**Kick-off memo: workshop air compressor**

Small garages and tyre shops ask us for a stationary electric air compressor with its own tank. They run impact wrenches, tyre inflators and spray guns from one line, and have no room for a plant. We plan 3,000 a year.

**What it must do**
- Sweep at least 480 L/min of intake air.
- Fill to at least 10 bar, and never let the tank fall below 8 bar before it restarts by itself.
- Give at least 400 L of free air between the motor's stop and its restart.
- Run as long as demand lasts, in a dusty shop at up to 40 °C.

**What it must fit**
- Floor space 1,450 x 650 mm, with any handle in any position; height 1,150 mm.
- Mass 125 kg, since two people unload it with a hand truck.
- M10 floor anchors; a G1/2 air line; a 16 A, 380 V, 60 Hz three-phase socket.

**Safety**
- Tank walls: at the safety valve's pressure, and after 0.5 mm of corrosion, stress of no more than 0.3 of the material's tensile strength.
- No 12 mm ball may reach the turning drive parts from outside.
- Whatever shields them must bear 300 N from a person leaning on it.

**Cost and shop**
- Works cost: 650 US dollars at most, bought parts included.
- We are a sheet-metal and foundry shop. We can't roll a stepped rim into a tank, and we have no oven to age-harden light-alloy castings.

---

## What the air demands

The brief sets 480 L/min, 10 bar and 400 L of stored air. I choose a stock pressure switch that stops the motor at 12 bar and restarts it at 9.3, and a safety valve set at 13. The worst cases are therefore 13 bar in the tank, 12 bar at the head in normal running, and a torque peak of 115 Nm at the crank.

**1. Two stages, not one.** One stage from 1 to 13 bar absolute would heat 20 °C air to 293 x 13^0.286 = 610 K, about 340 °C. A 100 mm piston would also see 1.2 x 7,854 = 9,400 N. With bores of 100 and 54 mm on a 76 mm stroke, the swept volumes stand at 3.43 to 1. The large piston sees 3 to 3.5 bar, or up to 2,750 N, and the small one 1.2 x 2,290 = 2,750 N. One crank and one rod size serve both.

**2. A slow pump behind a belt.** Coupled directly to a two-pole motor at 3,500 rpm, this stroke gives a mean piston speed of 8.9 m/s. One V-belt between datum diameters of 109.5 and 416.5 mm brings the crank to 920 rpm and the pistons to 2.3 m/s. The first stage sweeps 597 cm³ x 920 = 549 L/min.

**3. A bare copper loop between the stages.** A finned cooler would take out more heat, but I left it out for the cost aim. A 15.875 mm tube bent round the front of the pump, in the fan's air, removes only about a quarter of the first stage's heat. Second-stage air may then reach about 250 °C in a long run, an estimate still to be tested. So the gaskets are heat-proof jointing card of graphite and aramid, and the head's paint bears 400 °C. Air that hot also bakes splashed oil into coke that can catch fire, so a finned cooler must replace the loop after all, sized at 40 °C for the oil's rated temperature. Its place is still to be found, since deck and screen leave the loop a gap of only 28 mm. The discharge tube, beside the switch, needs a perforated shield against burns.

## Storing it within the floor space

**4. A tank lying down, with the machinery on top.** Stood on end, this 1,292 mm tank breaks the 1,150 mm height limit before it carries a pump. Lying down it is 445 mm across and holds about 183 L, which gives 183 x (12 - 9.3) = 494 L of free air. A 100 L tank would give 270 L.

**5. Walls set by rust and mass.** The shell is 3.04 mm S355. After 0.5 mm of rust its hoop stress is 1.3 x 221 / 2.54 = 113 MPa, against 0.3 x 470 = 141. A 4 mm shell would add about 11 kg. The ends are 3.42 mm, as their knuckles work harder: 1.3 x 391 x 1.33 / (2 x 2.92) = 116 MPa. We can't roll a stepped rim, so a split ring backs each girth weld and the end's flared rim slides over it.

## A pump that rocks on a tank

**6. Balance first.** The throws stand 180 degrees apart, but 90 mm apart along the shaft, so the pistons rock the pump. All four crank webs carry counterweights. The small piston is iron, so that it weighs nearly as much as the large aluminium one.

**7. Then a stiff deck.** The pump shakes at 15 Hz and at twice that. The deck is 4.76 mm plate with both long edges folded down and welded to the shell. I estimate that the pump pitches on it at 47 Hz, to be tested.

**8. One casting as pulley, flywheel and fan.** The motor's mean torque at the crank is 3,700 / 96.3 = 38 Nm, and the peak is 115. The 422 mm iron wheel carries the crank through, takes the belt, and blows air over loop and fins with eight pitched blades. That saves a separate fan. Its hub sits on a 1:10 taper. With 20 kN from the end bolt and friction of 0.12, the taper holds 20,000 x 0.12 x 0.01125 / 0.17 = 159 Nm; the key is a reserve.

**9. A sliding motor.** The motor moves 35 mm away from the pump and 20 mm towards it, on two slotted rails. This tensions the belt without an idler.

## Valves, oil and starting

**10. Reeds.** Stainless strip reeds open by air pressure alone. The inlet reeds lie under a 9.2 mm valve plate and stop in notches in the cylinder; the outlet reeds lift against bent stops above it.

**11. Splash oil.** A dipper on each rod cap throws oil from the sump, so there is no pump to buy.

**12. Starting light.** When the switch opens it also vents the discharge tube, while a check valve holds the tank's air. The motor then starts against no pressure. A 5 bar valve protects the loop if a second-stage reed breaks.

## Fingers out, cooling air in

**13. Punched mesh.** A solid cover would starve the fan. The guard's diamonds pass a ball of 10.1 mm, as do those of the screen behind the belt. A stay ties the guard's top rail to the cylinder. Under 300 N its weakest section, through the screw holes, sees 300 x 25.1 / 113.3 = 66 MPa, and mild steel yields at 235.

## Making 3,000 a year

- **Shell, deck, rails, guard frame:** laser cut, then rolled or folded; holes stay clear of bends.
- **Legs:** blanked in a die, then folded.
- **Tank ends:** pressed, with a generous knuckle and a straight skirt.
- **Mesh and back screen:** punched, with strands no thinner than the sheet.
- **Crankcase, bearing carrier, cylinder, flywheel:** sand-cast iron with draft and machining stock.
- **Crankshaft:** sand-cast ductile iron, turned and ground into its fillets.
- **Head:** die-cast A380 with even walls.
- **Rods, caps, large piston, motor pulley:** gravity die-cast A356, used as cast because we can't age it. The rod screws are therefore held to 7 Nm.
- **Small piston:** sand-cast iron.
- **Wrist pins:** turned, case hardened and ground.
- **Reeds and stops:** blanked, with rounded edges. **Valve plate:** laser cut and ground. **Gaskets:** die cut.
- **Copper tubes:** bent at two diameters or more.
- **Bought:** motor, belt, bearings, seal, rings, filter, switch, gauge, valves, fittings and fasteners.

## Putting it together

1. Weld bosses, backing rings, ends, legs and deck to the shell; water test and coat.
2. Fit the tank's valves and fittings.
3. Slide the crankshaft with its bearings into the crankcase; add the carrier.
4. Fit caps, rods and ringed pistons, then lower the cylinder over them.
5. Stack gasket, inlet reeds, valve plate, outlet reeds, stops and head.
6. Add the tubes, bolt the pump down, then fit motor and back screen.
7. Fit flywheel, pulley and belt; tension the belt and tighten the motor.
8. Wire it, bolt on the guard, fill with oil and run in.

## Check against the brief

- **Intake:** met, 549 L/min swept.
- **Pressure:** met by the switch's settings, 12 and 9.3 bar against 10 and 8.
- **Stored air:** met, 494 L.
- **Long runs at 40 °C:** expected to fail with the bare loop, whose price is the hot second stage; to be tested with the finned cooler.
- **Dust:** missed. The intake has a paper filter, but the motor is open and draws dust into its windings; an enclosed one must replace it.
- **Space:** met, 1,292 x 574 x 1,015 mm with the outlet's lever open; 524 mm wide with it shut. The limits are 1,450 x 650 x 1,150.
- **Mass:** missed, at an estimated 143 kg. The deck, counterweights, iron piston and backing rings cost part of the excess. The 26 kg motor must come off after the run-in and travel in its own box, leaving 143 - 26 = 117 kg on the hand truck; the buyer must say whether refitting it on site, with belt, guard and wiring, will do. Cooler, shield, strips and starter must share the 8 kg still free, so the finished load is to be weighed.
- **Anchors and air line:** met, 11 mm holes and G1/2.
- **Supply:** running current is about 3,700 / (1.73 x 380 x 0.8 x 0.85) = 8 A, within the socket's 16; starting is to be tested.
- **Tank stress:** met in the shell, 113 MPa against 141. The ends' 116 counts on full sheet, which pressing thins. They must keep 1.3 x 391 x 1.33 / (2 x 141) + 0.5 = 2.9 mm, to be measured on the first pressings, or start from thicker sheet. The welds and bosses are to be proved by the water test; the fatigue of the deck's welds, which the pump shakes, is still to be worked out.
- **12 mm ball:** missed at the bottom. Mesh and screen stop it, but the guard's bottom rail and its posts' cut corners stand 13 to 14 mm off the shell, and the back screen's lower edge up to 28 mm. All of these need closing strips.
- **300 N on the guard:** the stay holds; the whole frame is to be tested.
- **Cost:** not costed; before release it must be, against the 650 dollars. The three-in-one flywheel and splash oil serve it; the finned cooler, the enclosed motor and the starter will add to it.
- **Also open:** after a power cut the motor restarts by itself, because the pressure switch alone starts it. It needs a starter with no-volt release ahead of that switch, which then waits for a push of its button.

None of these changes is in the model that follows yet. I can't release it without the cooler, the shield, the closing strips, the starter, the enclosed motor and the buyer's word on refitting it.

design.py (build123d, millimetres) builds the pieces and their assembly, and ends with product, the parts list, where each made piece names the folder of its shop programs. Its other words: bodies: what moves as one, the first standing still; joins: how the copies of a body hold; joints: a tree, each at 0 in the pose drawn; holds_by: the pair that keeps a setting, or hand, or load; loops: pins that close a linkage; couples: gears, screws, belts and cables; cables: drawn only; order: each copy with the way it comes from, and how far; show: about six seconds of the product at work; along: threaded on before the wire is fixed; in_place: wound, tied or threaded where it sits; limbs: a latch, tab or flap that bends as part of its piece; yearly: how many are made in a year; spec: the ratings, loads, sizes and flows of such a product. Part 1 of 3:

FILE: design.py
"""Two-stage belt-driven air compressor on a horizontal tank: 183 L rated 13 bar, 3.7 kW, cuts out at 12 bar."""
from math import acos, asin, cos, degrees, radians, sin, sqrt, tan

from build123d import *


# Threads: major diameter, pitch, tap drill
M4, M6, M8, M10 = (4, 0.7, 3.3), (6, 1, 5), (8, 1.25, 6.8), (10, 1.5, 8.5)
G14, G12, G34 = (13.157, 1.337, 11.8), (20.955, 1.814, 19), (26.441, 1.814, 24.5)  # ISO 228 pipe threads G1/4, G1/2, G3/4
LOCK_M6, LOCK_M10 = (14, 1.5, 6.4), (23, 2.5, 10.5)  # DIN 6796 conical lock washers under the short screws: across, thick, bore

# Tank
PLATE_T, PLATE_R, END_T = 3.04, 4, 3.42  # sheet of shell, rails and legs, its bend radius, and sheet of the ends
TANK_LENGTH, TANK_R, TANK_Z, SHELL_LENGTH = 1292, 222.5, 290, 1020
CROWN_R, KNUCKLE_R, BOSS_PLAY = 394, 75, 0.3
BACKING_W, BACKING_T, END_PLAY, FLARE, FLARE_L = 25, 2.28, 0.25, 0.8, 5
BORE_R, END_H = TANK_R - PLATE_T, (TANK_LENGTH - SHELL_LENGTH) / 2
END_R = BORE_R + END_PLAY + END_T
LARGE_BOSS, SMALL_BOSS = (34.925, 8, 29, 8, G12), (22.225, 7, 19, 3, G14)  # collar d, h, spigot d, h, thread
PLUG_PORT, SWITCH_PORT, DRAIN_PORT = (-432, 0), (463, 0), (460, 180)  # x, angle from the top
CHECK_PORT, OUTLET_PORT = (360, 0), (430, -90)
LARGE_PORTS, SMALL_PORTS = [PLUG_PORT, CHECK_PORT, OUTLET_PORT], [SWITCH_PORT, DRAIN_PORT]
LEG_X, LEG_Y, LEG_W, LEG_FOOT, LEG_REACH, TOE, ANCHOR_D = 301, 187, 82, 26, 88, 36, 11
DECK_X0, DECK_X1, DECK_W, DECK_Z = -393, 305, 250, 565
DECK_T, DECK_R = 4.76, 5  # the deck's plate, stout enough for the pump's rocking, and its bend radius
TAG_X, TAG_Y, TAG_W, TAG_TOP, TAG_LIP = 358, 60, 92, 588, 20
EARTH_AT, WELD_NUT_D, CLINCH_D = (-370, 100), 12.5, 8.7  # pilots of a DIN 929 M10 weld nut and an M6 clinch nut

# Drive
SHAFT_H, PUMP_X, MOTOR_X, BELT_Y = 120, 163, -221, -195
SHAFT_Z = DECK_Z + SHAFT_H
BELT_H, DATUM_W, DATUM_DEPTH, GROOVE_DEPTH = 8, 11, 2.75, 12  # ISO 4183 groove for an A-section belt
WHEEL_GROOVE, PULLEY_GROOVE = 38, 34  # its angles over and under a datum diameter of 118
WHEEL_R, RIM_W, RIM_R, RIB_R, RIB_W, DISC_R, DISC_W, WEB_W = 211, 26, 195, 186, 18, 74, 22, 8
HUB_R, HUB_BACK, HUB_FRONT, HUB_WASHER_T = 27, -27, 20, 4
PULLER_HOLES = [(-42, 0), (42, 0)]
BLADES, BLADE_PHASE, BLADE_ROOT, BLADE_TIP, BLADE_RISE = 8, 13.5, 44, 54, 8
PULLEY_R, PULLEY_W, PULLEY_NOSE_R, PULLEY_NOSE, PULLEY_HUB_R, PULLEY_HUB, SET_SCREW_Z = 57.5, 20, 20, 14, 26, -30, -20
PULLEY_DISH = [(28, -PULLEY_W / 2), (29, -3), (31, 0), (37, 0), (39, -3), (40, -PULLEY_W / 2)]  # cast recess in the back
MOTOR_R, MOTOR_SQUARE, MOTOR_FRONT, MOTOR_BACK, MOTOR_NOSE_D, MOTOR_FOOT = 81, 124, -120, 170, 50, 10
MOTOR_H, MOTOR_A, MOTOR_B, MOTOR_C, MOTOR_SHAFT_D, MOTOR_E, MOTOR_K = 100, 160, 140, 63, 28, 60, 12  # feet and shaft end of IEC 60072 frame 100L
MOTOR_SHOULDER = BELT_Y - PULLEY_NOSE + MOTOR_E
MOTOR_ROWS = (MOTOR_SHOULDER + MOTOR_C, MOTOR_SHOULDER + MOTOR_C + MOTOR_B)
MOTOR_BOLTS = [(s * MOTOR_A / 2, y) for s in (-1, 1) for y in MOTOR_ROWS]
TAKE_UP, LET_OFF, SLIDE_W, SLIDE_L, NUT_BAR = 35, 20, 36, 248, (190, 20.637, 9.525)  # the motor's travel from and toward the pump, and its rails
SLIDE_X, SLIDE_H = MOTOR_X + (LET_OFF - TAKE_UP) / 2, SHAFT_H - MOTOR_H
WHEEL_KEY, MOTOR_KEY = (6, 6, 32, 8.2), (8, 7, 40, 10)  # DIN 6885 keys: width, height, length, and the seat's floor from the axis
WHEEL_KEY_Y, MOTOR_KEY_Y, KEY_PLAY = -191, -185, 0.3

# Crank gear, about the middle of the crankshaft
THROW, ROD_L, LP_BORE, HP_BORE, LP_Y, HP_Y = 38, 160, 100, 54, 40, -50
JOURNAL_D, BEARING_D, BEARING_W, FRONT_BEARING_Y, REAR_BEARING_Y = 25, 52, 15, -135, 74  # bearing 6205
JOURNAL_K5, JOURNAL_FILLET, END_FLOAT = JOURNAL_D + 0.01, 1, 0.4
SEAL_D, SEAL_W, SEAL_STOP_D, SEAL_STOP = 40, 7, 32, 3  # shaft seal 25 x 40 x 7
TRACK_D, TRACK_Y = JOURNAL_D - 0.05, FRONT_BEARING_Y - BEARING_W - 1  # the bearing slips over the seal's track
TAPER, TAPER_Y, NOSE_Y, SHANK_D, MIDDLE_D, NOSE_TAP = 1 / 10, BELT_Y - HUB_BACK + 2, -213, 31, 38, 28  # the flywheel's seat
CRANK_PIN_D, CRANK_PIN_L, CRANK_FILLET, COLLAR_D, COLLAR_L, WEB_T, WEB_R = 32, 25, 2.5, 40, 3, 15, 23
WEIGHT_R, WEIGHT_SWING, WEIGHT_NECK = 60, 87, 26  # a counterweight's radius from the axis and, for the lathe's blade, from its pin; half its neck
BIG_D, BIG_R, BIG_W, LUG_X, ROD_LUG, CAP_LUG, ROD_BOLT_X, DIPPER = CRANK_PIN_D + 0.05, 23, 24, 30, 18, 14, 23.5, 56
BIG_CHAMFER, DOWEL_D, DOWEL_L, DOWEL_Z, DOWEL_HOLE = CRANK_FILLET + 0.5, 4, 10, 7.5, 6.5  # both dowels on one side, so that a cap fits one way only
SMALL_D, SMALL_R, SMALL_W, SHANK_T, SHANK_ROOT, SHANK_TOP, OIL_D, OIL_ANGLE = 24, 16.5, 16, 12, 12, 8, 3, 28
SEAT_D, SEAT_X, SMALL_BORE = 9.525, 17.5, SMALL_D - 0.04  # the needle bush is pressed in
WRIST_D, WRIST_BORE, CLIP_D, CLIP_GROOVE = 18, 10, 19, 1.1  # needle bush HK1816, circlip DIN 472 18 x 1
CROWN, SKIRT, CROWN_T, LAND_PLAY, BOSS_GAP, TOP_GAP = 34, 28, 7, 0.4, 19, 0.9
RING_PLAY = 0.06
RING_GROOVES = [(27, 2.5 + RING_PLAY), (21, 2.5 + RING_PLAY), (13, 4 + RING_PLAY)]  # lower flank above the pin, width
DRAIN_D, DRAIN_Z, DRAIN_ANGLES = 2.5, RING_GROOVES[2][0] + RING_GROOVES[2][1] / 2, (-20, 20, 160, 200)  # behind the oil ring
LP_PISTON, HP_PISTON = (LP_BORE, 4.5, 15, 84, 0.17), (HP_BORE, 2.8, 12.5, 42, 0.07)  # bore, groove depth, boss radius, pin length, cold play

# Crankcase, carrier and cylinder, their insides
DRAFT, STOCK = 1.2, 2.5
CASE_X, CASE_FRONT, CASE_BACK, CASE_SHOULDER, CASE_TOP, CASE_WALL, CASE_FRONT_WALL = 85, -98, 104, 64, 92, 7, 14
REAR_BOSS_R, REAR_BOSS_Y = 48, 124
FOOT_X, FOOT_T, FOOT_SEAT, MOUTH_X, MOUTH_Y, REGISTER_D = 118, 14, 27, 55, (CASE_FRONT + CASE_FRONT_WALL, 88), 124
PUMP_BOLTS = [(x, y) for x in (-103, 103) for y in (-68, 76)]
BASE_BOLTS = [(x, y) for x in (-66, 66) for y in (-72, 4, 80)]
OIL_PORTS, OIL_BOSS_X, OIL_DRAIN_Z, OIL_DRAIN_Y, DRAIN_NIPPLE = [(72, 12), (4, -77)], -93, -103, 111, 40  # filler, sight glass: y, z
BAFFLE_Y, BAFFLE_T, BAFFLE_H, BAFFLE_DEPTH, FILLER_REACH, FILLER_RISE = 57, 6, 64, 13, 22, 26
CARRIER_R, CARRIER_T, CARRIER_SPIGOT, CARRIER_PCR, CARRIER_NOSE_R, CARRIER_L, CARRIER_TAP = 81, 12, 6, 72, 33, 63.5, 14.5
CARRIER_BOLTS = [(CARRIER_PCR * cos(radians(a)), CARRIER_PCR * sin(radians(a))) for a in range(30, 360, 60)]
THIN_GASKET, GASKET = 0.5, 1
CARRIER_Y, CYLINDER_Z = CASE_FRONT - THIN_GASKET, CASE_TOP + THIN_GASKET
CARRIER_SEAT = CARRIER_Y - FRONT_BEARING_Y + BEARING_W + END_FLOAT
CYLINDER_H = THROW + ROD_L + CROWN + TOP_GAP - CYLINDER_Z
BORES = [(LP_Y, LP_BORE), (HP_Y, HP_BORE)]
BASE_X, BASE_T, BASE_SEAT, TOP_T, BARREL_WALL, LEAD_IN = 74.5, 12, 17, 18, 5.5, (5, 14)
FIN_DEPTH, FIN_T, FIN_Z, FIN_PITCH, FIN_COUNT = 9, 6.6, 27, 16, 6

# Valves and head, their insides
HEAD_W, HEAD_L, HEAD_Y, HEAD_CORNER, CROSS_WALL_Y = 126, 217, 6.5, 9.5, -16
HEAD_BOLTS = [(i * (HEAD_W / 2 - HEAD_CORNER), HEAD_Y + k * (HEAD_L / 2 - HEAD_CORNER) if k else CROSS_WALL_Y) for i in (-1, 0, 1) for k in (-1, 0, 1) if i or k]
REED_T, INLET_T, REED_W, TAB_W, NOTCH_W, NOTCH_DEPTH, VALVE_T, REED_TAP = 0.38, 0.46, 24, 8, 11.113, 3, 9.2, 5.2
HEEL_W, HEEL_EAR, REED_PIN_D, REED_PIN_L, REED_PIN_HOLE, REED_PIN_ROOM = 12, 18, 3, 8, 5, 3
LP_VALVES, HP_VALVES = [(LP_Y + s * 14, -42, 30, 18, 53) for s in (-1, 1)], [(HP_Y, -24, 12, 14, 32)]  # y, reed's root, inlet x, d, reed's tip
VALVES = LP_VALVES + HP_VALVES
OUTLET_X, OUTLET_D, OUTLET_W, REED_SCREW_X, REED_SCREW_Y, REED_HEEL = -14, 12, 18, -51, 4.5, -56
STOP_T, STOP_BEND_X, STOP_ANGLE = 1.52, -43, 5
HEAD_WALL, DIVIDER, HEAD_PARTING, HEAD_ROOF, COLUMN_R, COLUMN_H, DIE_DRAFT = 5, 4, 20, 40, 9, 45, 2
HEAD_FIN_TOP, HEAD_FIN_T, HEAD_FIN_PITCH, HEAD_BOSS_X, PORT_TAP = 68, 4.2, 15, 80, 14
HEAD_PORTS = [(1, LP_Y, G34), (-1, LP_Y, G12), (1, HP_Y, G12), (-1, HP_Y, G12)]  # side, y, thread: inlets on the right
RELIEF_X, RELIEF_Y = -25, 122
VALVE_Z = CYLINDER_Z + CYLINDER_H + THIN_GASKET
REED_Z = VALVE_Z - INLET_T
HEAD_Z = VALVE_Z + VALVE_T + GASKET
PORT_Z = HEAD_Z + HEAD_PARTING

# Copper tubes: corners of the centre line and their bend radii
TUBE_D, TUBE_WALL, ELBOW_X, ELBOW_DROP, SOCKET, CHECK_H = 15.875, 1, 102, 22, 16, 50
TUBE_CLIP_R, TUBE_CLIP_W, TUBE_CLIP_T, TUBE_CLIP_TAIL = 11, 15, 1.4, 20
LOOP_R, LOOP_Y, TUBE_R = 150, -DECK_W / 2 - TUBE_CLIP_R, 36
TUBE_Z = PORT_Z - ELBOW_DROP
CHECK_X, CHECK_Z = CHECK_PORT[0] - PUMP_X, TANK_Z + TANK_R + LARGE_BOSS[1] + CHECK_H - SOCKET - SHAFT_Z
INTERCOOLER = [(-ELBOW_X, LP_Y, TUBE_Z, 0), (-ELBOW_X, LP_Y, 180, TUBE_R), (-LOOP_R, LOOP_Y, 70, TUBE_R),
               (-LOOP_R, LOOP_Y, -LOOP_R, LOOP_R), (LOOP_R, LOOP_Y, -LOOP_R, LOOP_R),
               (LOOP_R, LOOP_Y, 45, TUBE_R), (ELBOW_X, HP_Y, 130, TUBE_R), (ELBOW_X, HP_Y, TUBE_Z, 0)]
DISCHARGE = [(-ELBOW_X, HP_Y, TUBE_Z, 0), (-ELBOW_X, HP_Y, 175, TUBE_R), (-80, -134, 155, TUBE_R),
             (182, -134, 112, 110), (CHECK_X, 0, -60, TUBE_R), (CHECK_X, 0, CHECK_Z, 0)]

# Belt guard
GUARD_T, GUARD_R, MESH_T = 1.52, 1.6, 1.21
GUARD_X, GUARD_W, GUARD_H, GUARD_Z, GUARD_Y = 44, 732, 472, 462, -245
GUARD_DEPTH = -GUARD_Y - DECK_W / 2 - MESH_T
POST_W, POST_CUT, RAIL_W, BOTTOM_DEPTH = 29, 24, 17, 84
GUARD_SCREW_X, GUARD_SCREW_Z, GUARD_HOLE = GUARD_W / 2 - 17, (580, 894), 8
BAR_H, BAR_W, BAR_T = 25.4, 15.875, 3.175
MESH_PITCH, MESH_COUNT, MESH_STRAND, MESH_W, MESH_H = (25, 13), (28, 34), 1.4, 720, 462
SCREEN_BAY, SCREEN_H, SCREEN_DEPTH, SCREEN_HOLE = (-54, GUARD_W / 2 - POST_W - 3), GUARD_H - RAIL_W - 2, 29, 76
SCREEN_PITCH, SCREEN_STRAND, SCREEN_CLUSTER, SCREEN_SCREW_X = (25.75, 13.4), 1.75, (1, 4), (-300, -90)
SCREEN_FIELDS = [((-199, 294), (10, 6)), ((140, 226.5), (14, 8))]  # middle and count of the clusters, before the motor and before the pump
STAY_T, STAY_R, STAY_W, STAY_Y, STAY_SCREW_Y, STAY_HOLES, STAY_TAP = 4.76, 5, 46, -108, -145, [(-14, 0), (14, 0)], 16
STAY_Z = CYLINDER_H - TOP_T / 2

UP = (Align.CENTER, Align.CENTER, Align.MIN)
DOWN = (Align.CENTER, Align.CENTER, Align.MAX)


# ---------------------------------------------------------------- shared features
def bends(corners):
    """For each corner (x, y, z, radius): its bend's start, middle and end, angle and radius."""
    points = [Vector(c[:3]) for c in corners]
    for before, at, after, (*_, r) in zip(points, points[1:], points[2:], corners[1:]):
        a, b = (at - before).normalized(), (after - at).normalized()
        half = acos(a.dot(b)) / 2
        yield at - a * r * tan(half), at + (b - a).normalized() * r * (1 / cos(half) - 1), at + b * r * tan(half), degrees(2 * half), r


def centre_line(corners):
    here = Vector(corners[0][:3])
    with BuildLine() as line:
        for start, middle, end, *_ in bends(corners):
            if (start - here).length > 0.01:
                Line(here, start)
            ThreePointArc(start, middle, end)
            here = end
        Line(here, corners[-1][:3])
    return line.wire()


def folded(points, t, r):
    """Section of a bent sheet about its middle line."""
    middle = centre_line([(*p, 0, r + t / 2) for p in points])
    side, other = [middle.offset_2d(t / 2, side=s, closed=False) for s in (Side.LEFT, Side.RIGHT)]
    ends = [Edge.make_line(side @ u, min(other @ 0, other @ 1, key=lambda p: (p - side @ u).length)) for u in (0, 1)]
    face = Face(Wire([*side.edges(), *other.edges(), *ends]))
    return face if face.normal_at().Z > 0 else -face


def turned(outline):
    """Solid about z from (radius, z) corners."""
    with BuildPart() as part:
        with BuildSketch(Plane.XZ):
            Polygon(*outline, align=None)
        revolve(axis=Axis.Z)
    return part.part


def drafted(y, z, reach, corner=0):
    """Block that tapers both ways from a parting at x = 0."""
    with BuildPart() as block:
        with BuildSketch(Plane.YZ), Locations((sum(y) / 2, sum(z) / 2)):
            Rectangle(y[1] - y[0], z[1] - z[0])
        extrude(amount=reach, both=True, taper=DRAFT)
        if corner:
            fillet([e for e in block.edges().filter_by(Axis.Z) if abs(e.center().X) > 1], corner)
    return block.part


def peg(r, y, z=0):
    """Round boss along y, its ends drafted from a parting at x = 0."""
    with BuildPart() as boss:
        add(drafted(y, (z - 2 * r, z + 2 * r), r + 1))
        with Locations((0, sum(y) / 2, z)):
            Cylinder(r, y[1] - y[0] + 2, rotation=(90, 0, 0), mode=Mode.INTERSECT)
    return boss.part


def drilled_depth(thread, depth):
    return depth + 3 * thread[1]


def tapped(thread, depth):
    """Room of a tapped hole, from z = 0 down, with the drill's run-out and point."""
    r, core, end = thread[0] / 2, thread[2] / 2, drilled_depth(thread, depth)
    return turned([(0, 1), (0, -end - 0.6 * core), (core, -end), (core, -depth), (r, -depth), (r, 1)])


def stepped(start, *steps, bore=0):
    """Fitting along z from (across, length) steps; a third word makes a step hexagonal."""
    with BuildPart() as part:
        for across, length, *hexagon in steps:
            with BuildSketch(Plane.XY.offset(start)):
                RegularPolygon(across / 2, 6, major_radius=False) if hexagon else Circle(across / 2)
                if bore:
                    Circle(bore / 2, mode=Mode.SUBTRACT)
            extrude(amount=length)
            start += length
    return part.part


def tank_height(y):
    """How far the shell stands above or below its axis at y."""
    return sqrt(TANK_R**2 - y**2)


def port(x, angle, lift=0):
    return Pos(x, 0, 0) * Rot(angle, 0, 0) * Pos(0, 0, TANK_R + lift)


# ---------------------------------------------------------------- tank
def make_shell():
    with BuildPart() as shell:
        with BuildSketch(Plane.YZ):
            Circle(TANK_R)
            Circle(BORE_R, mode=Mode.SUBTRACT)
        extrude(amount=SHELL_LENGTH / 2, both=True)
        for ports, boss in ((LARGE_PORTS, LARGE_BOSS), (SMALL_PORTS, SMALL_BOSS)):
            with Locations(*[port(*p) for p in ports]):
                Cylinder(boss[2] / 2 + BOSS_PLAY, 20, mode=Mode.SUBTRACT)
    return shell.part


def dish(inset, past=0):
    """Torispherical dome on a straight skirt, inset from the end's outside; past: how far the rim runs on."""
    slope = asin((END_R - KNUCKLE_R) / (CROWN_R - KNUCKLE_R))
    centre, crown, r = END_H - CROWN_R, CROWN_R - inset, END_R - inset
    skirt = (r, centre + (CROWN_R - KNUCKLE_R) * cos(slope))
    blend = (crown * sin(slope), centre + crown * cos(slope))
    with BuildPart() as dome:
        with BuildSketch(Plane.XZ):
            with BuildLine():
                Polyline((0, END_H - inset), (0, -past), (r + FLARE * (1 + past / FLARE_L), -past), (r, FLARE_L), skirt)
                RadiusArc(skirt, blend, inset - KNUCKLE_R)
                RadiusArc(blend, (0, END_H - inset), -crown)
            make_face()
        revolve(axis=Axis.Z)
    return dome.part


def make_dished_end():
    """Its flared rim, the ridge of the girth seam, leads it over the backing ring until it butts on the shell, and is welded right through."""
    with BuildPart() as end:
        add(dish(0))
        add(dish(END_T), mode=Mode.SUBTRACT)
    return end.part


def make_backing_ring():
    """Split, so that it springs to the shell's girth, and tacked half way into it."""
    return stepped(-BACKING_W / 2, (2 * BORE_R, BACKING_W), bore=2 * (BORE_R - BACKING_T))


def make_boss(collar_d, collar_h, spigot_d, spigot_h, thread):
    return stepped(-spigot_h, (spigot_d, spigot_h), (collar_d, collar_h), bore=thread[0])


def make_large_boss():
    return make_boss(*LARGE_BOSS)


def make_small_boss():
    return make_boss(*SMALL_BOSS)


def make_leg():
    """Channel with a toe; its cheeks are cut to the shell."""
    t, bend = PLATE_T, PLATE_T + PLATE_R
    x, web = (LEG_W - t) / 2, LEG_W - 2 * bend
    under = lambda y: (y, TANK_Z - tank_height(LEG_Y - y))
    with BuildPart() as leg:
        with BuildSketch():
            add(folded([(-x, LEG_REACH), (-x, t / 2), (x, t / 2), (x, LEG_REACH)], t, PLATE_R))
        extrude(amount=TANK_Z)
        with BuildSketch(Plane.YZ):
            with BuildLine():
                Polyline(under(bend), (0, under(bend)[1]), (0, bend + t), (LEG_FOOT, bend + t),
                         (LEG_REACH, under(LEG_REACH)[1] - 10), under(LEG_REACH))
                RadiusArc(under(LEG_REACH), under(bend), TANK_R)
            make_face()
        extrude(amount=LEG_W, both=True, mode=Mode.INTERSECT)
        with BuildSketch(Plane.YZ):
            add(folded([(t - TOE, t / 2), (t / 2, t / 2), (t / 2, under(t)[1])], t, PLATE_R))
        extrude(amount=web / 2, both=True)
        with Locations((0, -TOE / 2 - 1)):
            Cylinder(ANCHOR_D / 2, 3 * t, mode=Mode.SUBTRACT)  # anchor hole
    return leg.part

def make_deck():
    y = (DECK_W - DECK_T) / 2
    edge = TANK_Z + tank_height(DECK_W / 2 - DECK_T) - DECK_Z
    with BuildPart() as deck:
        with BuildSketch(Plane.YZ.offset(DECK_X0)):
            add(folded([(-y, edge), (-y, -DECK_T / 2), (y, -DECK_T / 2), (y, edge)], DECK_T, DECK_R))
        extrude(amount=DECK_X1 - DECK_X0)
        with BuildSketch():
            with Locations((PUMP_X, 0)), Locations(*PUMP_BOLTS):
                Circle(WELD_NUT_D / 2)
            with Locations(EARTH_AT):
                Circle(CLINCH_D / 2)
        extrude(amount=-DECK_T, mode=Mode.SUBTRACT)
        with Locations((PUMP_X, -y, SHAFT_H - LOOP_R - TUBE_CLIP_TAIL)):  # for the intercooler's clip
            Cylinder(CLINCH_D / 2, 2 * DECK_T, rotation=(90, 0, 0), mode=Mode.SUBTRACT)
    return deck.part


def make_motor_rail():
    """The motor slides on two of these to tension the belt."""
    y = (SLIDE_W - PLATE_T) / 2
    with BuildPart() as rail:
        with BuildSketch(Plane.YZ):
            add(folded([(-y, -SLIDE_H), (-y, -PLATE_T / 2), (y, -PLATE_T / 2), (y, -SLIDE_H)], PLATE_T, PLATE_R))
        extrude(amount=SLIDE_L / 2, both=True)
        with BuildSketch(), GridLocations(MOTOR_A, 0, 2, 1):
            SlotCenterToCenter(TAKE_UP + LET_OFF, 11)
        extrude(amount=-PLATE_T, mode=Mode.SUBTRACT)
    return rail.part


def make_nut_bar():
    """Lies in a rail, within reach of the motor's bolts, and slides with them."""
    with BuildPart() as bar:
        Box(*NUT_BAR, align=DOWN)
        with GridLocations(MOTOR_A, 0, 2, 1):
            Cylinder(M10[0] / 2, NUT_BAR[2], align=DOWN, mode=Mode.SUBTRACT)
    return bar.part


def make_plate_bracket():
    """Stands on the shell and carries the tank's data plate."""
    top = TAG_TOP - TANK_Z - tank_height(TAG_Y) - PLATE_T / 2
    with BuildPart() as bracket:
        with BuildSketch(Plane.YZ):
            add(folded([(PLATE_T / 2, 0), (PLATE_T / 2, top), (TAG_LIP, top)], PLATE_T, PLATE_R))
        extrude(amount=TAG_W / 2, both=True)
    return bracket.part


# ---------------------------------------------------------------- belt guard
BAR_HOLES = [*[(s * GUARD_SCREW_X, GUARD_HOLE) for s in (-1, 1)], *[(x, CLINCH_D) for x in SCREEN_SCREW_X]]


def make_guard_bar():
    with BuildPart() as bar:
        with BuildSketch(Plane.YZ):
            Polygon((0, 0), (BAR_W, 0), (BAR_W, BAR_T), (BAR_T, BAR_T), (BAR_T, BAR_H), (0, BAR_H), align=None)
        extrude(amount=GUARD_W / 2, both=True)
        for x, d in BAR_HOLES:
            with Locations((x, 0, GUARD_SCREW_Z[0] - DECK_Z)):
                Cylinder(d / 2, 3 * BAR_T, rotation=(90, 0, 0), mode=Mode.SUBTRACT)
    return bar.part


def make_post(side):
    m, bend = GUARD_T / 2, GUARD_T + GUARD_R
    with BuildPart() as post:
        with BuildSketch():
            add(folded([(-side * POST_W, m), (-side * m, m), (-side * m, GUARD_DEPTH - m), (-side * POST_W, GUARD_DEPTH - m)], GUARD_T, GUARD_R))
        extrude(amount=GUARD_H)
        with BuildSketch(Plane.YZ):  # the rear corner clears the shell
            Polygon((BOTTOM_DEPTH, 0), (GUARD_DEPTH, 0), (GUARD_DEPTH, POST_CUT), (GUARD_DEPTH - 2 * bend, POST_CUT), align=None)
        extrude(amount=POST_W, both=True, mode=Mode.SUBTRACT)
        with Locations(*[(side * (GUARD_SCREW_X - GUARD_W / 2), GUARD_DEPTH, z - GUARD_Z) for z in GUARD_SCREW_Z]):
            Cylinder(CLINCH_D / 2, 3 * GUARD_T, rotation=(90, 0, 0), mode=Mode.SUBTRACT)
    return post.part


def make_left_post():
    return make_post(-1)


def make_right_post():
    return make_post(1)


def make_top_rail():
    """Its flanges butt between the posts, and its web runs on to close them."""
    m, bend = GUARD_T / 2, GUARD_T + GUARD_R
    with BuildPart() as rail:
        with BuildSketch(Plane.YZ):
            add(folded([(m, -RAIL_W), (m, -m), (GUARD_DEPTH - m, -m), (GUARD_DEPTH - m, -RAIL_W)], GUARD_T, GUARD_R))
        extrude(amount=GUARD_W / 2 - POST_W, both=True)
        with Locations((0, GUARD_DEPTH / 2)):
            Box(GUARD_W - 2 * GUARD_T, GUARD_DEPTH - 2 * bend, GUARD_T, align=DOWN)
        with Locations((PUMP_X - GUARD_X, STAY_SCREW_Y - GUARD_Y)):
            Cylinder(CLINCH_D / 2, 3 * GUARD_T, mode=Mode.SUBTRACT)
    return rail.part


def make_bottom_rail():
    m, bend = GUARD_T / 2, GUARD_T + GUARD_R
    with BuildPart() as rail:
        with BuildSketch(Plane.YZ):
            add(folded([(m, RAIL_W), (m, m), (BOTTOM_DEPTH, m)], GUARD_T, GUARD_R))
        extrude(amount=GUARD_W / 2 - POST_W, both=True)
        with Locations((0, (BOTTOM_DEPTH + bend) / 2)):
            Box(GUARD_W - 2 * GUARD_T, BOTTOM_DEPTH - bend, GUARD_T, align=UP)
    return rail.part


def mesh_shifts(pitch):
    """Two grids, the one between the other."""
    return [(s * pitch[0] / 4, s * pitch[1] / 4) for s in (-1, 1)]


def mesh_diamond(pitch, strand):
    a, b = pitch[0] / 2, pitch[1] / 2
    k = 1 - strand * sqrt(a * a + b * b) / (2 * a * b)
    return [(k * a, 0), (0, k * b), (-k * a, 0), (0, -k * b)]


def make_mesh():
    diamond, grid = Wire.make_polygon(mesh_diamond(MESH_PITCH, MESH_STRAND)), GridLocations(*MESH_PITCH, *MESH_COUNT).local_locations
    holes = [diamond.moved(Pos(shift) * at) for shift in mesh_shifts(MESH_PITCH) for at in grid]
    return Solid.extrude(Face(Wire.make_rect(MESH_W, MESH_H), holes), (0, 0, MESH_T))


SCREEN_LIP = GUARD_W / 2 - 4
SCREEN_OPENINGS = [((SLIDE_X - GUARD_X, SHAFT_Z - GUARD_Z), (MOTOR_NOSE_D + 6 + TAKE_UP + LET_OFF, MOTOR_NOSE_D + 6)),
                   ((PUMP_X - GUARD_X, SHAFT_Z - GUARD_Z), (SCREEN_HOLE, SCREEN_HOLE))]


def screen_tray():
    """The back screen before it is perforated: a bay round the pump's tubes, and a flat panel so near the motor that its face covers the slot."""
    t, m, bend = MESH_T, MESH_T / 2, MESH_T + GUARD_R
    left, right, web, low = SCREEN_BAY[0] + m, SCREEN_BAY[1] - m, SCREEN_DEPTH - m, POST_CUT + 2
    (slot_at, slot), (hole_at, _) = SCREEN_OPENINGS
    with BuildPart() as tray:
        with BuildSketch(Plane.XZ.offset(-low)):
            add(folded([(-SCREEN_LIP, m), (left, m), (left, web), (right, web), (right, m), (SCREEN_LIP, m)], t, GUARD_R))
        extrude(amount=low + bend + t - SCREEN_H)
        with BuildSketch(Plane.YZ.offset(SCREEN_BAY[0] + bend)):
            add(folded([(4, web), (SCREEN_H - m, web), (SCREEN_H - m, 3)], t, GUARD_R))
        extrude(amount=SCREEN_BAY[1] - SCREEN_BAY[0] - 2 * bend)
        with Locations((-SCREEN_LIP, low)):  # the panel bears on the top rail
            Box(SCREEN_LIP + SCREEN_BAY[0] - 2 * bend, GUARD_H - low - 4, t, align=Align.MIN)
        with BuildSketch():
            with Locations(slot_at):
                SlotOverall(*slot)
            with Locations(hole_at):
                Circle(SCREEN_HOLE / 2)
            with Locations(*[(s * GUARD_SCREW_X, z - GUARD_Z) for s in (-1, 1) for z in GUARD_SCREW_Z], *[(x, GUARD_SCREW_Z[0] - GUARD_Z) for x in SCREEN_SCREW_X]):
                Circle(GUARD_HOLE / 2)
        extrude(amount=SCREEN_DEPTH, mode=Mode.SUBTRACT)
    return tray.part


def screen_clusters(middle, count):
    """Each stroke of the cluster punch in one field, clear of both shafts' openings."""
    size = [p * n for p, n in zip(SCREEN_PITCH, SCREEN_CLUSTER)]
    spots = [(at.position.X + middle[0] + u, at.position.Y + middle[1] + v) for at in GridLocations(*size, *count).local_locations for u, v in mesh_shifts(SCREEN_PITCH)]
    return [(x, y) for x, y in spots if all(abs(x - u) > (w + size[0]) / 2 + 1 or abs(y - v) > (h + size[1]) / 2 + 1 for (u, v), (w, h) in SCREEN_OPENINGS)]


def make_back_screen():
    """Shuts the belt off from behind, and lets the fan's air through to the whole intercooler."""
    tray, diamond = screen_tray(), Wire.make_polygon(mesh_diamond(SCREEN_PITCH, SCREEN_STRAND))
    fronts = tray.faces().filter_by(lambda f: f.normal_at().Z > 0.99).sort_by(SortBy.AREA)[-2:].sort_by(Axis.X)
    cluster, panels = GridLocations(*SCREEN_PITCH, *SCREEN_CLUSTER).local_locations, []
    for front, field in zip(fronts, SCREEN_FIELDS):
        holes = [diamond.moved(Pos(*spot, front.center().Z) * at) for spot in screen_clusters(*field) for at in cluster]
        panels.append(Solid.extrude(Face(front.outer_wire(), [*front.inner_wires(), *holes]), (0, 0, -MESH_T)))
        tray -= Solid.extrude(front, (0, 0, -MESH_T))
    return panels[0].fuse(panels[1], *tray.solids(), glue=True)


def make_guard_stay():
    """From the cylinder's top flange onto the guard's top rail."""
    m, rise = STAY_T / 2, GUARD_Z + GUARD_H - SHAFT_Z - CYLINDER_Z - STAY_Z
    with BuildPart() as stay:
        with BuildSketch(Plane.YZ):
            add(folded([(-m, -10), (-m, rise + m), (STAY_SCREW_Y - STAY_Y - 13, rise + m)], STAY_T, STAY_R))
        extrude(amount=STAY_W / 2, both=True)
        with Locations(Plane.XZ), Locations(*STAY_HOLES):
            Cylinder(GUARD_HOLE / 2, 3 * STAY_T, mode=Mode.SUBTRACT)
        with BuildSketch(Plane.XY.offset(rise)), Locations((0, STAY_SCREW_Y - STAY_Y)):
            SlotOverall(GUARD_HOLE + 4, GUARD_HOLE, rotation=90)
        extrude(amount=STAY_T, mode=Mode.SUBTRACT)
    return stay.part


# ---------------------------------------------------------------- crankcase, carrier, cylinder
def crankcase_outside():
    extra = STOCK + 2
    with BuildPart() as case:
        add(drafted((CASE_FRONT - extra, CASE_BACK), (-SHAFT_H - extra, CASE_SHOULDER + 2), CASE_X))
        fillet([e for e in case.edges() if abs(e.center().X) > CASE_X - 1 and e.center().Z > -SHAFT_H], 9)
        add(drafted((CASE_FRONT + 12, CASE_BACK - 12), (-SHAFT_H - extra, FOOT_T + extra - SHAFT_H), FOOT_X, corner=12))
        fillet(case.edges(Select.NEW).sort_by(SortBy.LENGTH)[-2:], 3)
        add(drafted((CASE_FRONT - extra, CASE_BACK), (0, CASE_TOP + extra), BASE_X, corner=6))
        for r, y, z in ((REAR_BOSS_R, REAR_BOSS_Y + STOCK + 1, 0), (13, OIL_DRAIN_Y, OIL_DRAIN_Z)):
            add(peg(r, (CASE_BACK - 5, y), z))
            fillet(case.edges(Select.NEW), 3)
        with BuildSketch(Plane.YZ.offset(-CASE_X)), Locations(*OIL_PORTS):
            Circle(18)
        extrude(amount=OIL_BOSS_X + CASE_X, taper=8)
    return case.part


def crankcase_core(past=0):
    """The sump with its two openings and the rear bearing's boss; past: how far the prints run out."""
    back = CASE_BACK - CASE_WALL
    with BuildPart() as core:
        add(drafted((CASE_FRONT + CASE_FRONT_WALL, back), (CASE_WALL - SHAFT_H, CASE_SHOULDER + 2 - CASE_WALL), CASE_X - CASE_WALL))
        fillet([e for e in core.edges() if abs(e.center().X) > 1], 5)
        add(drafted(MOUTH_Y, (0, CASE_TOP + 10 + past), MOUTH_X, corner=8))
        add(peg(REGISTER_D / 2 - STOCK, (CASE_FRONT - 10 - past, 0)))
        add(peg(35, (REAR_BEARING_Y + 1, CASE_BACK)), mode=Mode.SUBTRACT)
        fillet(core.edges(Select.NEW), 4)
        with Locations(*[(x, 0, z) for x, z in CARRIER_BOLTS]):  # these keep the carrier's screw holes shut to the oil
            add(peg(8.5, (CASE_FRONT, CASE_FRONT + CARRIER_TAP + 9.5)), mode=Mode.SUBTRACT)
        with BuildSketch(Plane.YZ.offset(CASE_WALL - CASE_X - 1)), Locations((BAFFLE_Y, OIL_PORTS[0][1])):  # keeps the splash off the breather's port
            SlotOverall(BAFFLE_H, BAFFLE_T, rotation=90)
        extrude(amount=BAFFLE_DEPTH + 1, taper=2, mode=Mode.SUBTRACT)
        fillet(core.edges(Select.NEW), 3)
        add(peg(22, (0, REAR_BOSS_Y - 8)))
        with Locations((0, REAR_BEARING_Y - 1)):  # leads the rear bearing into its seat
            Cone(BEARING_D / 2 + 3, 21, 10, rotation=(-90, 0, 0), align=UP)
        add(peg(REAR_BOSS_R - 8, (CASE_BACK, REAR_BOSS_Y - 8)))
    return core.part


def make_crankcase():
    with BuildPart() as case:
        add(crankcase_outside())
        add(crankcase_core(), mode=Mode.SUBTRACT)
        with Locations((0, CASE_FRONT, -SHAFT_H)):  # base, top, front and rear boss are faced
            Box(300, REAR_BOSS_Y - CASE_FRONT, SHAFT_H + CASE_TOP, align=(Align.CENTER, Align.MIN, Align.MIN), mode=Mode.INTERSECT)
        with Locations(Plane.XZ.offset(-CASE_FRONT)):
            Cylinder(REGISTER_D / 2, CASE_FRONT_WALL + 3, align=DOWN, mode=Mode.SUBTRACT)
            Cylinder(BEARING_D / 2, REAR_BEARING_Y + BEARING_W - CASE_FRONT, align=DOWN, mode=Mode.SUBTRACT)
            with Locations(*CARRIER_BOLTS):
                add(tapped(M8, CARRIER_TAP), mode=Mode.SUBTRACT)
        with Locations((0, 0, CASE_TOP)), Locations(*BASE_BOLTS):
            add(tapped(M8, 16), mode=Mode.SUBTRACT)
        with Locations((0, 0, FOOT_T - SHAFT_H)), Locations(*PUMP_BOLTS):
            Cylinder(5.5, FOOT_T, align=DOWN, mode=Mode.SUBTRACT)
        with Locations((-FOOT_X, 0, FOOT_T - SHAFT_H), (FOOT_X, 0, FOOT_T - SHAFT_H)):  # seats of the bolts
            Box(2 * FOOT_SEAT, 300, 4, align=UP, mode=Mode.SUBTRACT)
        with Locations(*[(OIL_BOSS_X, y, z) for y, z in OIL_PORTS]):
            Cylinder(G12[0] / 2, 40, rotation=(0, 90, 0), mode=Mode.SUBTRACT)
        with Locations((0, OIL_DRAIN_Y, OIL_DRAIN_Z)):
            add(tapped(G14, 18), rotation=(-90, 0, 0), mode=Mode.SUBTRACT)
    return case.part


CARRIER_OUTER_CONE = [(51, CARRIER_T + STOCK), (CARRIER_NOSE_R, 39)]
CARRIER_INNER_CONE = [(BEARING_D / 2, 32), (54, -CARRIER_SPIGOT)]
CARRIER_BORE = [(SEAL_STOP_D / 2, CARRIER_L), (SEAL_STOP_D / 2, CARRIER_L - SEAL_STOP), (SEAL_D / 2, CARRIER_L - SEAL_STOP),  # the seal's stop and lead-in
                (SEAL_D / 2, CARRIER_SEAT + 1.5), (SEAL_D / 2 + 0.5, CARRIER_SEAT), (BEARING_D / 2, CARRIER_SEAT)]


def make_bearing_carrier():
    spigot = REGISTER_D / 2 - 0.03
    with BuildPart() as carrier:
        add(turned([(spigot - 1, -CARRIER_SPIGOT), (spigot, 1 - CARRIER_SPIGOT), (spigot, 0), (CARRIER_R, 0), (CARRIER_R, CARRIER_T),
                    (CARRIER_OUTER_CONE[0][0], CARRIER_T), *CARRIER_OUTER_CONE, (CARRIER_NOSE_R, CARRIER_L), *CARRIER_BORE, *CARRIER_INNER_CONE]))
        with Locations(*CARRIER_BOLTS):
            Cylinder(4.5, CARRIER_T, align=UP, mode=Mode.SUBTRACT)
    return carrier.part


def cylinder_outside():
    extra = STOCK + 1.5
    with BuildPart() as fin:
        with BuildSketch():
            for y, bore in BORES:
                with Locations((0, y)):
                    Circle(bore / 2 + BARREL_WALL + FIN_DEPTH)
        extrude(amount=FIN_T, both=True)
        add(drafted((-150, 150), (-FIN_T / 2, FIN_T / 2), 70), mode=Mode.INTERSECT)
    with BuildPart() as block:
        with BuildSketch():
            for y, bore in BORES:
                with Locations((0, y)):
                    Circle(bore / 2 + BARREL_WALL)
            Rectangle(32, 60)
        extrude(amount=CYLINDER_H)
        add(drafted((CASE_FRONT, CASE_BACK), (-extra, BASE_T + 3.3), BASE_X, corner=6))
        add(drafted((STAY_Y - extra, HEAD_Y + HEAD_L / 2 + 1), (CYLINDER_H - TOP_T, CYLINDER_H + extra), HEAD_W / 2, corner=HEAD_CORNER))
        with Locations(*[(0, 0, FIN_Z + i * FIN_PITCH) for i in range(FIN_COUNT)]):
            add(fin.part)
    return block.part


def cylinder_bore(bore, stock=0, past=10):
    """A bore with the cast cone that leads the rings in and clears the rod."""
    r, (flare, height) = bore / 2, LEAD_IN
    return turned([(0, -past), (r + flare, -past), (r + flare, 0), (r - stock, height * (1 + stock / flare)),
                   (r - stock, CYLINDER_H + past), (0, CYLINDER_H + past)])


def reed_pins(valves):
    """The two pins, shut in between cylinder and valve plate, that locate one stage's inlet reeds by their heel."""
    x = valves[0][1] - HEEL_W / 2
    return [(x, valves[0][0] - HEEL_EAR), (x, valves[-1][0] + HEEL_EAR)]


REED_PINS = reed_pins(LP_VALVES) + reed_pins(HP_VALVES)


def reed_notches():
    """Room for the inlet reeds' tips, which stop on its floor."""
    with BuildSketch() as notches:
        with Locations(*[(tip - NOTCH_W + 2, y) for y, *_, tip in VALVES]):
            SlotCenterToCenter(NOTCH_W, NOTCH_W)
    return notches.sketch


def make_cylinder():
    with BuildPart() as block:
        add(cylinder_outside())
        with Locations((0, STAY_Y)):  # base, top and the guard stay's seat are faced
            Box(300, 300, CYLINDER_H, align=(Align.CENTER, Align.MIN, Align.MIN), mode=Mode.INTERSECT)
        with Locations(Plane.XZ.offset(-STAY_Y)), Locations((0, STAY_Z)), Locations(*STAY_HOLES):
            add(tapped(M6, STAY_TAP), mode=Mode.SUBTRACT)
        for y, bore in BORES:
            with Locations((0, y)):
                add(cylinder_bore(bore), mode=Mode.SUBTRACT)
        with Locations((0, 0, BASE_T)), Locations(*BASE_BOLTS):
            Cylinder(4.5, BASE_T, align=DOWN, mode=Mode.SUBTRACT)
        with Locations((-BASE_X, 0, BASE_T), (BASE_X, 0, BASE_T)):  # seats of the screws
            Box(2 * BASE_SEAT, 300, 4, align=UP, mode=Mode.SUBTRACT)
        with Locations((0, 0, CYLINDER_H)), Locations(*HEAD_BOLTS):
            Cylinder(M8[0] / 2, TOP_T + 1, align=DOWN, mode=Mode.SUBTRACT)
        with Locations((0, 0, CYLINDER_H)), Locations(*REED_PINS):
            Cylinder(REED_PIN_D / 2 + 0.05, REED_PIN_HOLE, align=DOWN, mode=Mode.SUBTRACT)
        with BuildSketch(Plane.XY.offset(CYLINDER_H)):
            add(reed_notches())
        extrude(amount=-NOTCH_DEPTH, mode=Mode.SUBTRACT)
    return block.part


def make_carrier_gasket():
    with BuildPart() as gasket:
        with BuildSketch():
            Circle(CARRIER_R)
            Circle(REGISTER_D / 2 + 0.5, mode=Mode.SUBTRACT)
            with Locations(*CARRIER_BOLTS):
                Circle(4.5, mode=Mode.SUBTRACT)
        extrude(amount=THIN_GASKET)
    return gasket.part


def make_base_gasket():
    with BuildPart() as gasket:
        with BuildSketch():
            with Locations((0, (CASE_FRONT + CASE_BACK) / 2)):
                RectangleRounded(2 * BASE_X, CASE_BACK - CASE_FRONT - 2, 6)
            with Locations((0, sum(MOUTH_Y) / 2 + 2)):
                RectangleRounded(2 * MOUTH_X, MOUTH_Y[1] - MOUTH_Y[0] + 4, 8, mode=Mode.SUBTRACT)
            with Locations(*BASE_BOLTS):
                Circle(4.5, mode=Mode.SUBTRACT)
        extrude(amount=THIN_GASKET)
    return gasket.part


# ---------------------------------------------------------------- crank gear
THROWS = [(THROW, LP_Y), (-THROW, HP_Y)]
CRANK_END = REAR_BEARING_Y + BEARING_W


def along_y(d, y0, y1, x=0):
    return Solid.make_cylinder(d / 2, y1 - y0, Plane((x, y0, 0), z_dir=(0, 1, 0)))

def crank_web():
    """A web round the pin at +x, with its counterweight on the other side."""
    with BuildPart() as web:
        with BuildSketch(Plane.XZ) as outline:
            Polygon((THROW, WEB_R), (0, WEIGHT_NECK), (-8, WEIGHT_R), (-WEIGHT_R, WEIGHT_R), (-WEIGHT_R, 0), (THROW, 0), align=None)
            mirror(about=Plane.XZ)
            Circle(WEIGHT_R, mode=Mode.INTERSECT)
            with Locations((THROW, 0)):
                Circle(WEIGHT_SWING, mode=Mode.INTERSECT)
                Circle(WEB_R)
            fillet([v for v in outline.vertices() if -10 < v.X < 1], 5)
        extrude(amount=WEB_T, both=True)
        add(drafted((-WEB_T / 2, WEB_T / 2), (-90, 90), WEIGHT_R + 1), rotation=(0, 90, 0), mode=Mode.INTERSECT)
    return web.part


def crank_body():
    """Webs, collars and shanks: what stays as cast."""
    reach, web = CRANK_PIN_L / 2 + COLLAR_L + WEB_T / 2, crank_web()
    rounds = [(SHANK_D, FRONT_BEARING_Y, HP_Y - reach), (MIDDLE_D, HP_Y + reach, LP_Y - reach), (SHANK_D, LP_Y + reach, REAR_BEARING_Y),
              *[(COLLAR_D, y - reach, y + reach, x) for x, y in THROWS]]
    with BuildPart() as body:
        with Locations(*[Pos(0, y + side * reach) * Rot(0, 180 * (x < 0), 0) for x, y in THROWS for side in (-1, 1)]):
            add(web)
        add([along_y(*size) for size in rounds])
        fillet(body.edges(Select.NEW), CRANK_FILLET)
    return body.part


def nose_d(y):
    return TRACK_D - TAPER * (TAPER_Y - y)


def keyseat(key, y):
    width, height, length, floor = key
    with BuildPart() as seat:
        with BuildSketch(Plane.YZ.offset(floor)), Locations((y, 0)):
            SlotOverall(length, width)
        extrude(amount=height)
    return seat.part


def make_crankshaft():
    with BuildPart() as crank:
        add(crank_body())
        for x, y in THROWS:
            with BuildSketch() as room:
                with Locations((x + CRANK_PIN_D / 2, y)):
                    Rectangle(COLLAR_D - CRANK_PIN_D, CRANK_PIN_L, align=(Align.MIN, Align.CENTER))
                fillet(room.vertices().group_by(Axis.X)[0], CRANK_FILLET)
            revolve(axis=Axis((x, 0, 0), (0, 1, 0)), mode=Mode.SUBTRACT)
        add([along_y(JOURNAL_K5, TRACK_Y, FRONT_BEARING_Y + 1), along_y(JOURNAL_K5, REAR_BEARING_Y - 1, CRANK_END)])
        fillet(crank.edges(Select.NEW), JOURNAL_FILLET)
        add(along_y(TRACK_D, TAPER_Y, TRACK_Y))
        with Locations(Plane.XZ.offset(-TAPER_Y)):
            Cone(TRACK_D / 2, nose_d(NOSE_Y) / 2, TAPER_Y - NOSE_Y, align=UP)
        ends = crank.faces().sort_by(Axis.Y)
        chamfer([*ends[0].edges(), *ends[-1].edges()], 1)
        with Locations(Plane.XZ.offset(-NOSE_Y)):
            add(tapped(M10, NOSE_TAP), mode=Mode.SUBTRACT)
        add(keyseat(WHEEL_KEY, WHEEL_KEY_Y), mode=Mode.SUBTRACT)
    return crank.part


DOWELS = [(s * ROD_BOLT_X, 0, DOWEL_Z) for s in (-1, 1)]


def big_end(lug, stock):
    """Half a big end above y = 0, parted at z = 0, with stock on its joint, seats and bore."""
    with BuildPart() as half:
        with BuildSketch():
            Circle(BIG_R)
            Rectangle(2 * LUG_X, 2 * (lug + stock))
            with Locations((0, -2 * stock)):
                Rectangle(90, 90, align=(Align.CENTER, Align.MIN), mode=Mode.INTERSECT)
            Circle(BIG_D / 2 - 2 * stock, mode=Mode.SUBTRACT)
        extrude(amount=BIG_W / 2, both=True, taper=DIE_DRAFT)
        with Locations(Plane.XY.offset(BIG_W / 2), Plane.YX.offset(BIG_W / 2)):  # clears the crank pin's fillets
            Cone(BIG_D / 2 - BIG_CHAMFER, BIG_D / 2 + BIG_CHAMFER, 2 * BIG_CHAMFER, align=DOWN, mode=Mode.SUBTRACT)
    return half.part


def rod_casting(stock=1.2):
    with BuildPart() as rod:
        add(big_end(ROD_LUG, stock))
        with BuildSketch():
            Polygon((SHANK_ROOT, BIG_R - 5), (SHANK_TOP, ROD_L - 12), (-SHANK_TOP, ROD_L - 12), (-SHANK_ROOT, BIG_R - 5), align=None)
        extrude(amount=SHANK_T / 2, both=True, taper=DIE_DRAFT)
        with BuildSketch(), Locations((0, ROD_L)):
            Circle(SMALL_R)
            Circle(SMALL_D / 2 - stock, mode=Mode.SUBTRACT)
        extrude(amount=SMALL_W / 2, both=True, taper=DIE_DRAFT)
        for plane in (Plane.XY.offset(SHANK_T / 2), Plane.XY.rotated((0, 180, 0)).offset(SHANK_T / 2)):
            with BuildSketch(plane) as pocket:  # an I-section
                Polygon((SHANK_ROOT - 4, BIG_R + 5), (SHANK_TOP - 3.5, ROD_L - 22), (3.5 - SHANK_TOP, ROD_L - 22), (4 - SHANK_ROOT, BIG_R + 5), align=None)
                fillet(pocket.vertices(), 3.5)
            extrude(amount=-4, taper=10, mode=Mode.SUBTRACT)
    return rod.part


def make_connecting_rod():
    with BuildPart() as rod:
        add(rod_casting())
        split(bisect_by=Plane.ZX)
        Cylinder(BIG_D / 2, BIG_W, mode=Mode.SUBTRACT)
        with Locations((0, ROD_L)):
            Cylinder(SMALL_BORE / 2, SMALL_W, mode=Mode.SUBTRACT)
            Cylinder(OIL_D / 2, SMALL_R + 1, rotation=(-90, 0, 0), align=UP, mode=Mode.SUBTRACT)
        with Locations(Plane.ZX.offset(ROD_LUG)), Locations((0, -ROD_BOLT_X), (0, ROD_BOLT_X)):
            Cylinder(3.2, ROD_LUG, align=DOWN, mode=Mode.SUBTRACT)
        with Locations(*DOWELS):
            Cylinder(DOWEL_D / 2 + 0.005, DOWEL_HOLE, rotation=(-90, 0, 0), align=UP, mode=Mode.SUBTRACT)
        with BuildSketch(), Locations(*[(s * (SEAT_X + 10), ROD_LUG + SEAT_D / 2) for s in (-1, 1)]):  # seats of the screws
            SlotCenterToCenter(20, SEAT_D)
        extrude(amount=BIG_W, both=True, mode=Mode.SUBTRACT)
    return rod.part


def cap_casting(stock=1.2):
    with BuildPart() as cap:
        add(big_end(CAP_LUG, stock))
        with BuildSketch() as dipper:  # cast on, and strikes the oil once a turn
            Polygon((5, BIG_R - 3), (2.5, DIPPER), (-2.5, DIPPER), (-5, BIG_R - 3), align=None)
            fillet(dipper.vertices().group_by(Axis.Y)[-1], 2)
        extrude(amount=3, both=True, taper=3 * DIE_DRAFT)
    return cap.part


def make_rod_cap():
    with BuildPart() as cap:
        add(cap_casting())
        split(bisect_by=Plane.ZX)
        Cylinder(BIG_D / 2, BIG_W, mode=Mode.SUBTRACT)
        with Locations(Plane.ZX), Locations((0, -ROD_BOLT_X), (0, ROD_BOLT_X)):
            Cylinder(M6[0] / 2, CAP_LUG + 2, align=UP, mode=Mode.SUBTRACT)
        with Locations(*DOWELS):
            Cylinder(DOWEL_D / 2 - 0.01, DOWEL_HOLE, rotation=(-90, 0, 0), align=UP, mode=Mode.SUBTRACT)
        with Locations(Rot(0, 0, OIL_ANGLE)):
            Cylinder(OIL_D / 2, BIG_R + 1, rotation=(-90, 0, 0), align=UP, mode=Mode.SUBTRACT)
    return cap.part


def piston_hollow(bore, groove, boss_r, past=0):
    """The inside, which draws downward: the pin bosses run up to the crown."""
    skirt, belt, roof = bore / 2 - 4.5, bore / 2 - groove - 4, CROWN - CROWN_T
    with BuildPart() as hollow:
        add(turned([(0, -SKIRT - past), (skirt + past / 30, -SKIRT - past), (skirt - 1, 2), (belt, 10), (belt - 0.6, roof), (0, roof)]))
        fillet(hollow.edges().sort_by(Axis.Z)[-1], 2)
        for side in (-1, 1):
            with BuildPart(mode=Mode.SUBTRACT):
                with BuildSketch(Plane.XZ):
                    with BuildLine():
                        ThreePointArc((-boss_r, 0), (0, -boss_r), (boss_r, 0))
                        Polyline((boss_r, 0), (boss_r + 1, CROWN), (-boss_r - 1, CROWN), (-boss_r, 0))
                    make_face()
                extrude(amount=-side * bore)
                split(bisect_by=Plane((0, side * BOSS_GAP / 2, 0), z_dir=(0, side, tan(radians(DIE_DRAFT)))))
    return hollow.part


def make_piston(bore, groove, boss_r, pin_l, play):
    skirt, land, step = (bore - play) / 2, (bore - LAND_PLAY) / 2, RING_GROOVES[-1][0]
    with BuildPart() as piston:
        add(turned([(0, -SKIRT), (skirt - 0.5, -SKIRT), (skirt, 0.5 - SKIRT), (skirt, step), (land, step), (land, CROWN), (0, CROWN)]))
        add(piston_hollow(bore, groove, boss_r), mode=Mode.SUBTRACT)
        for z, width in RING_GROOVES:
            add(stepped(z, (bore, width), bore=bore - 2 * groove), mode=Mode.SUBTRACT)
        with Locations(*[Rot(0, 0, a) * Pos(bore / 2, 0, DRAIN_Z) for a in DRAIN_ANGLES]):
            Cylinder(DRAIN_D / 2, 2 * (groove + 6), rotation=(0, 90, 0), mode=Mode.SUBTRACT)
        Cylinder(WRIST_D / 2, bore, rotation=(90, 0, 0), mode=Mode.SUBTRACT)
        with Locations(*[(0, s * (pin_l / 2 + 0.1 + CLIP_GROOVE / 2)) for s in (-1, 1)]):
            Cylinder(CLIP_D / 2, CLIP_GROOVE, rotation=(90, 0, 0), mode=Mode.SUBTRACT)
    return piston.part


def make_large_piston():
    return make_piston(*LP_PISTON)


def make_small_piston():
    """Of iron, so that it weighs nearly as much as the large one."""
    return make_piston(*HP_PISTON)


WRIST_PIN_D = WRIST_D - 0.02


def make_wrist_pin(length):
    with BuildPart() as pin:
        Cylinder(WRIST_PIN_D / 2, length)
        chamfer(pin.edges().filter_by(GeomType.CIRCLE), 0.3)
        Cylinder(WRIST_BORE / 2, length, mode=Mode.SUBTRACT)
    return pin.part


def make_long_wrist_pin():
    return make_wrist_pin(LP_PISTON[3])


def make_short_wrist_pin():
    return make_wrist_pin(HP_PISTON[3])


# ---------------------------------------------------------------- valves and head
REED_SCREWS = [(REED_SCREW_X, y + s * REED_SCREW_Y) for y, *_ in VALVES for s in (-1, 1)]


def head_outline(holes=True):
    with BuildSketch() as outline:
        with Locations((0, HEAD_Y)):
            RectangleRounded(HEAD_W, HEAD_L, HEAD_CORNER)
        if holes:
            with Locations(*HEAD_BOLTS):
                Circle(4.5, mode=Mode.SUBTRACT)
    return outline.sketch


def reed_heel(valves, spare=0):
    (x, y0), (_, y1) = reed_pins(valves)
    with BuildSketch() as heel, Locations((x, (y0 + y1) / 2)):
        SlotCenterToCenter(y1 - y0, HEEL_W + 2 * spare, rotation=90)
    return heel.sketch
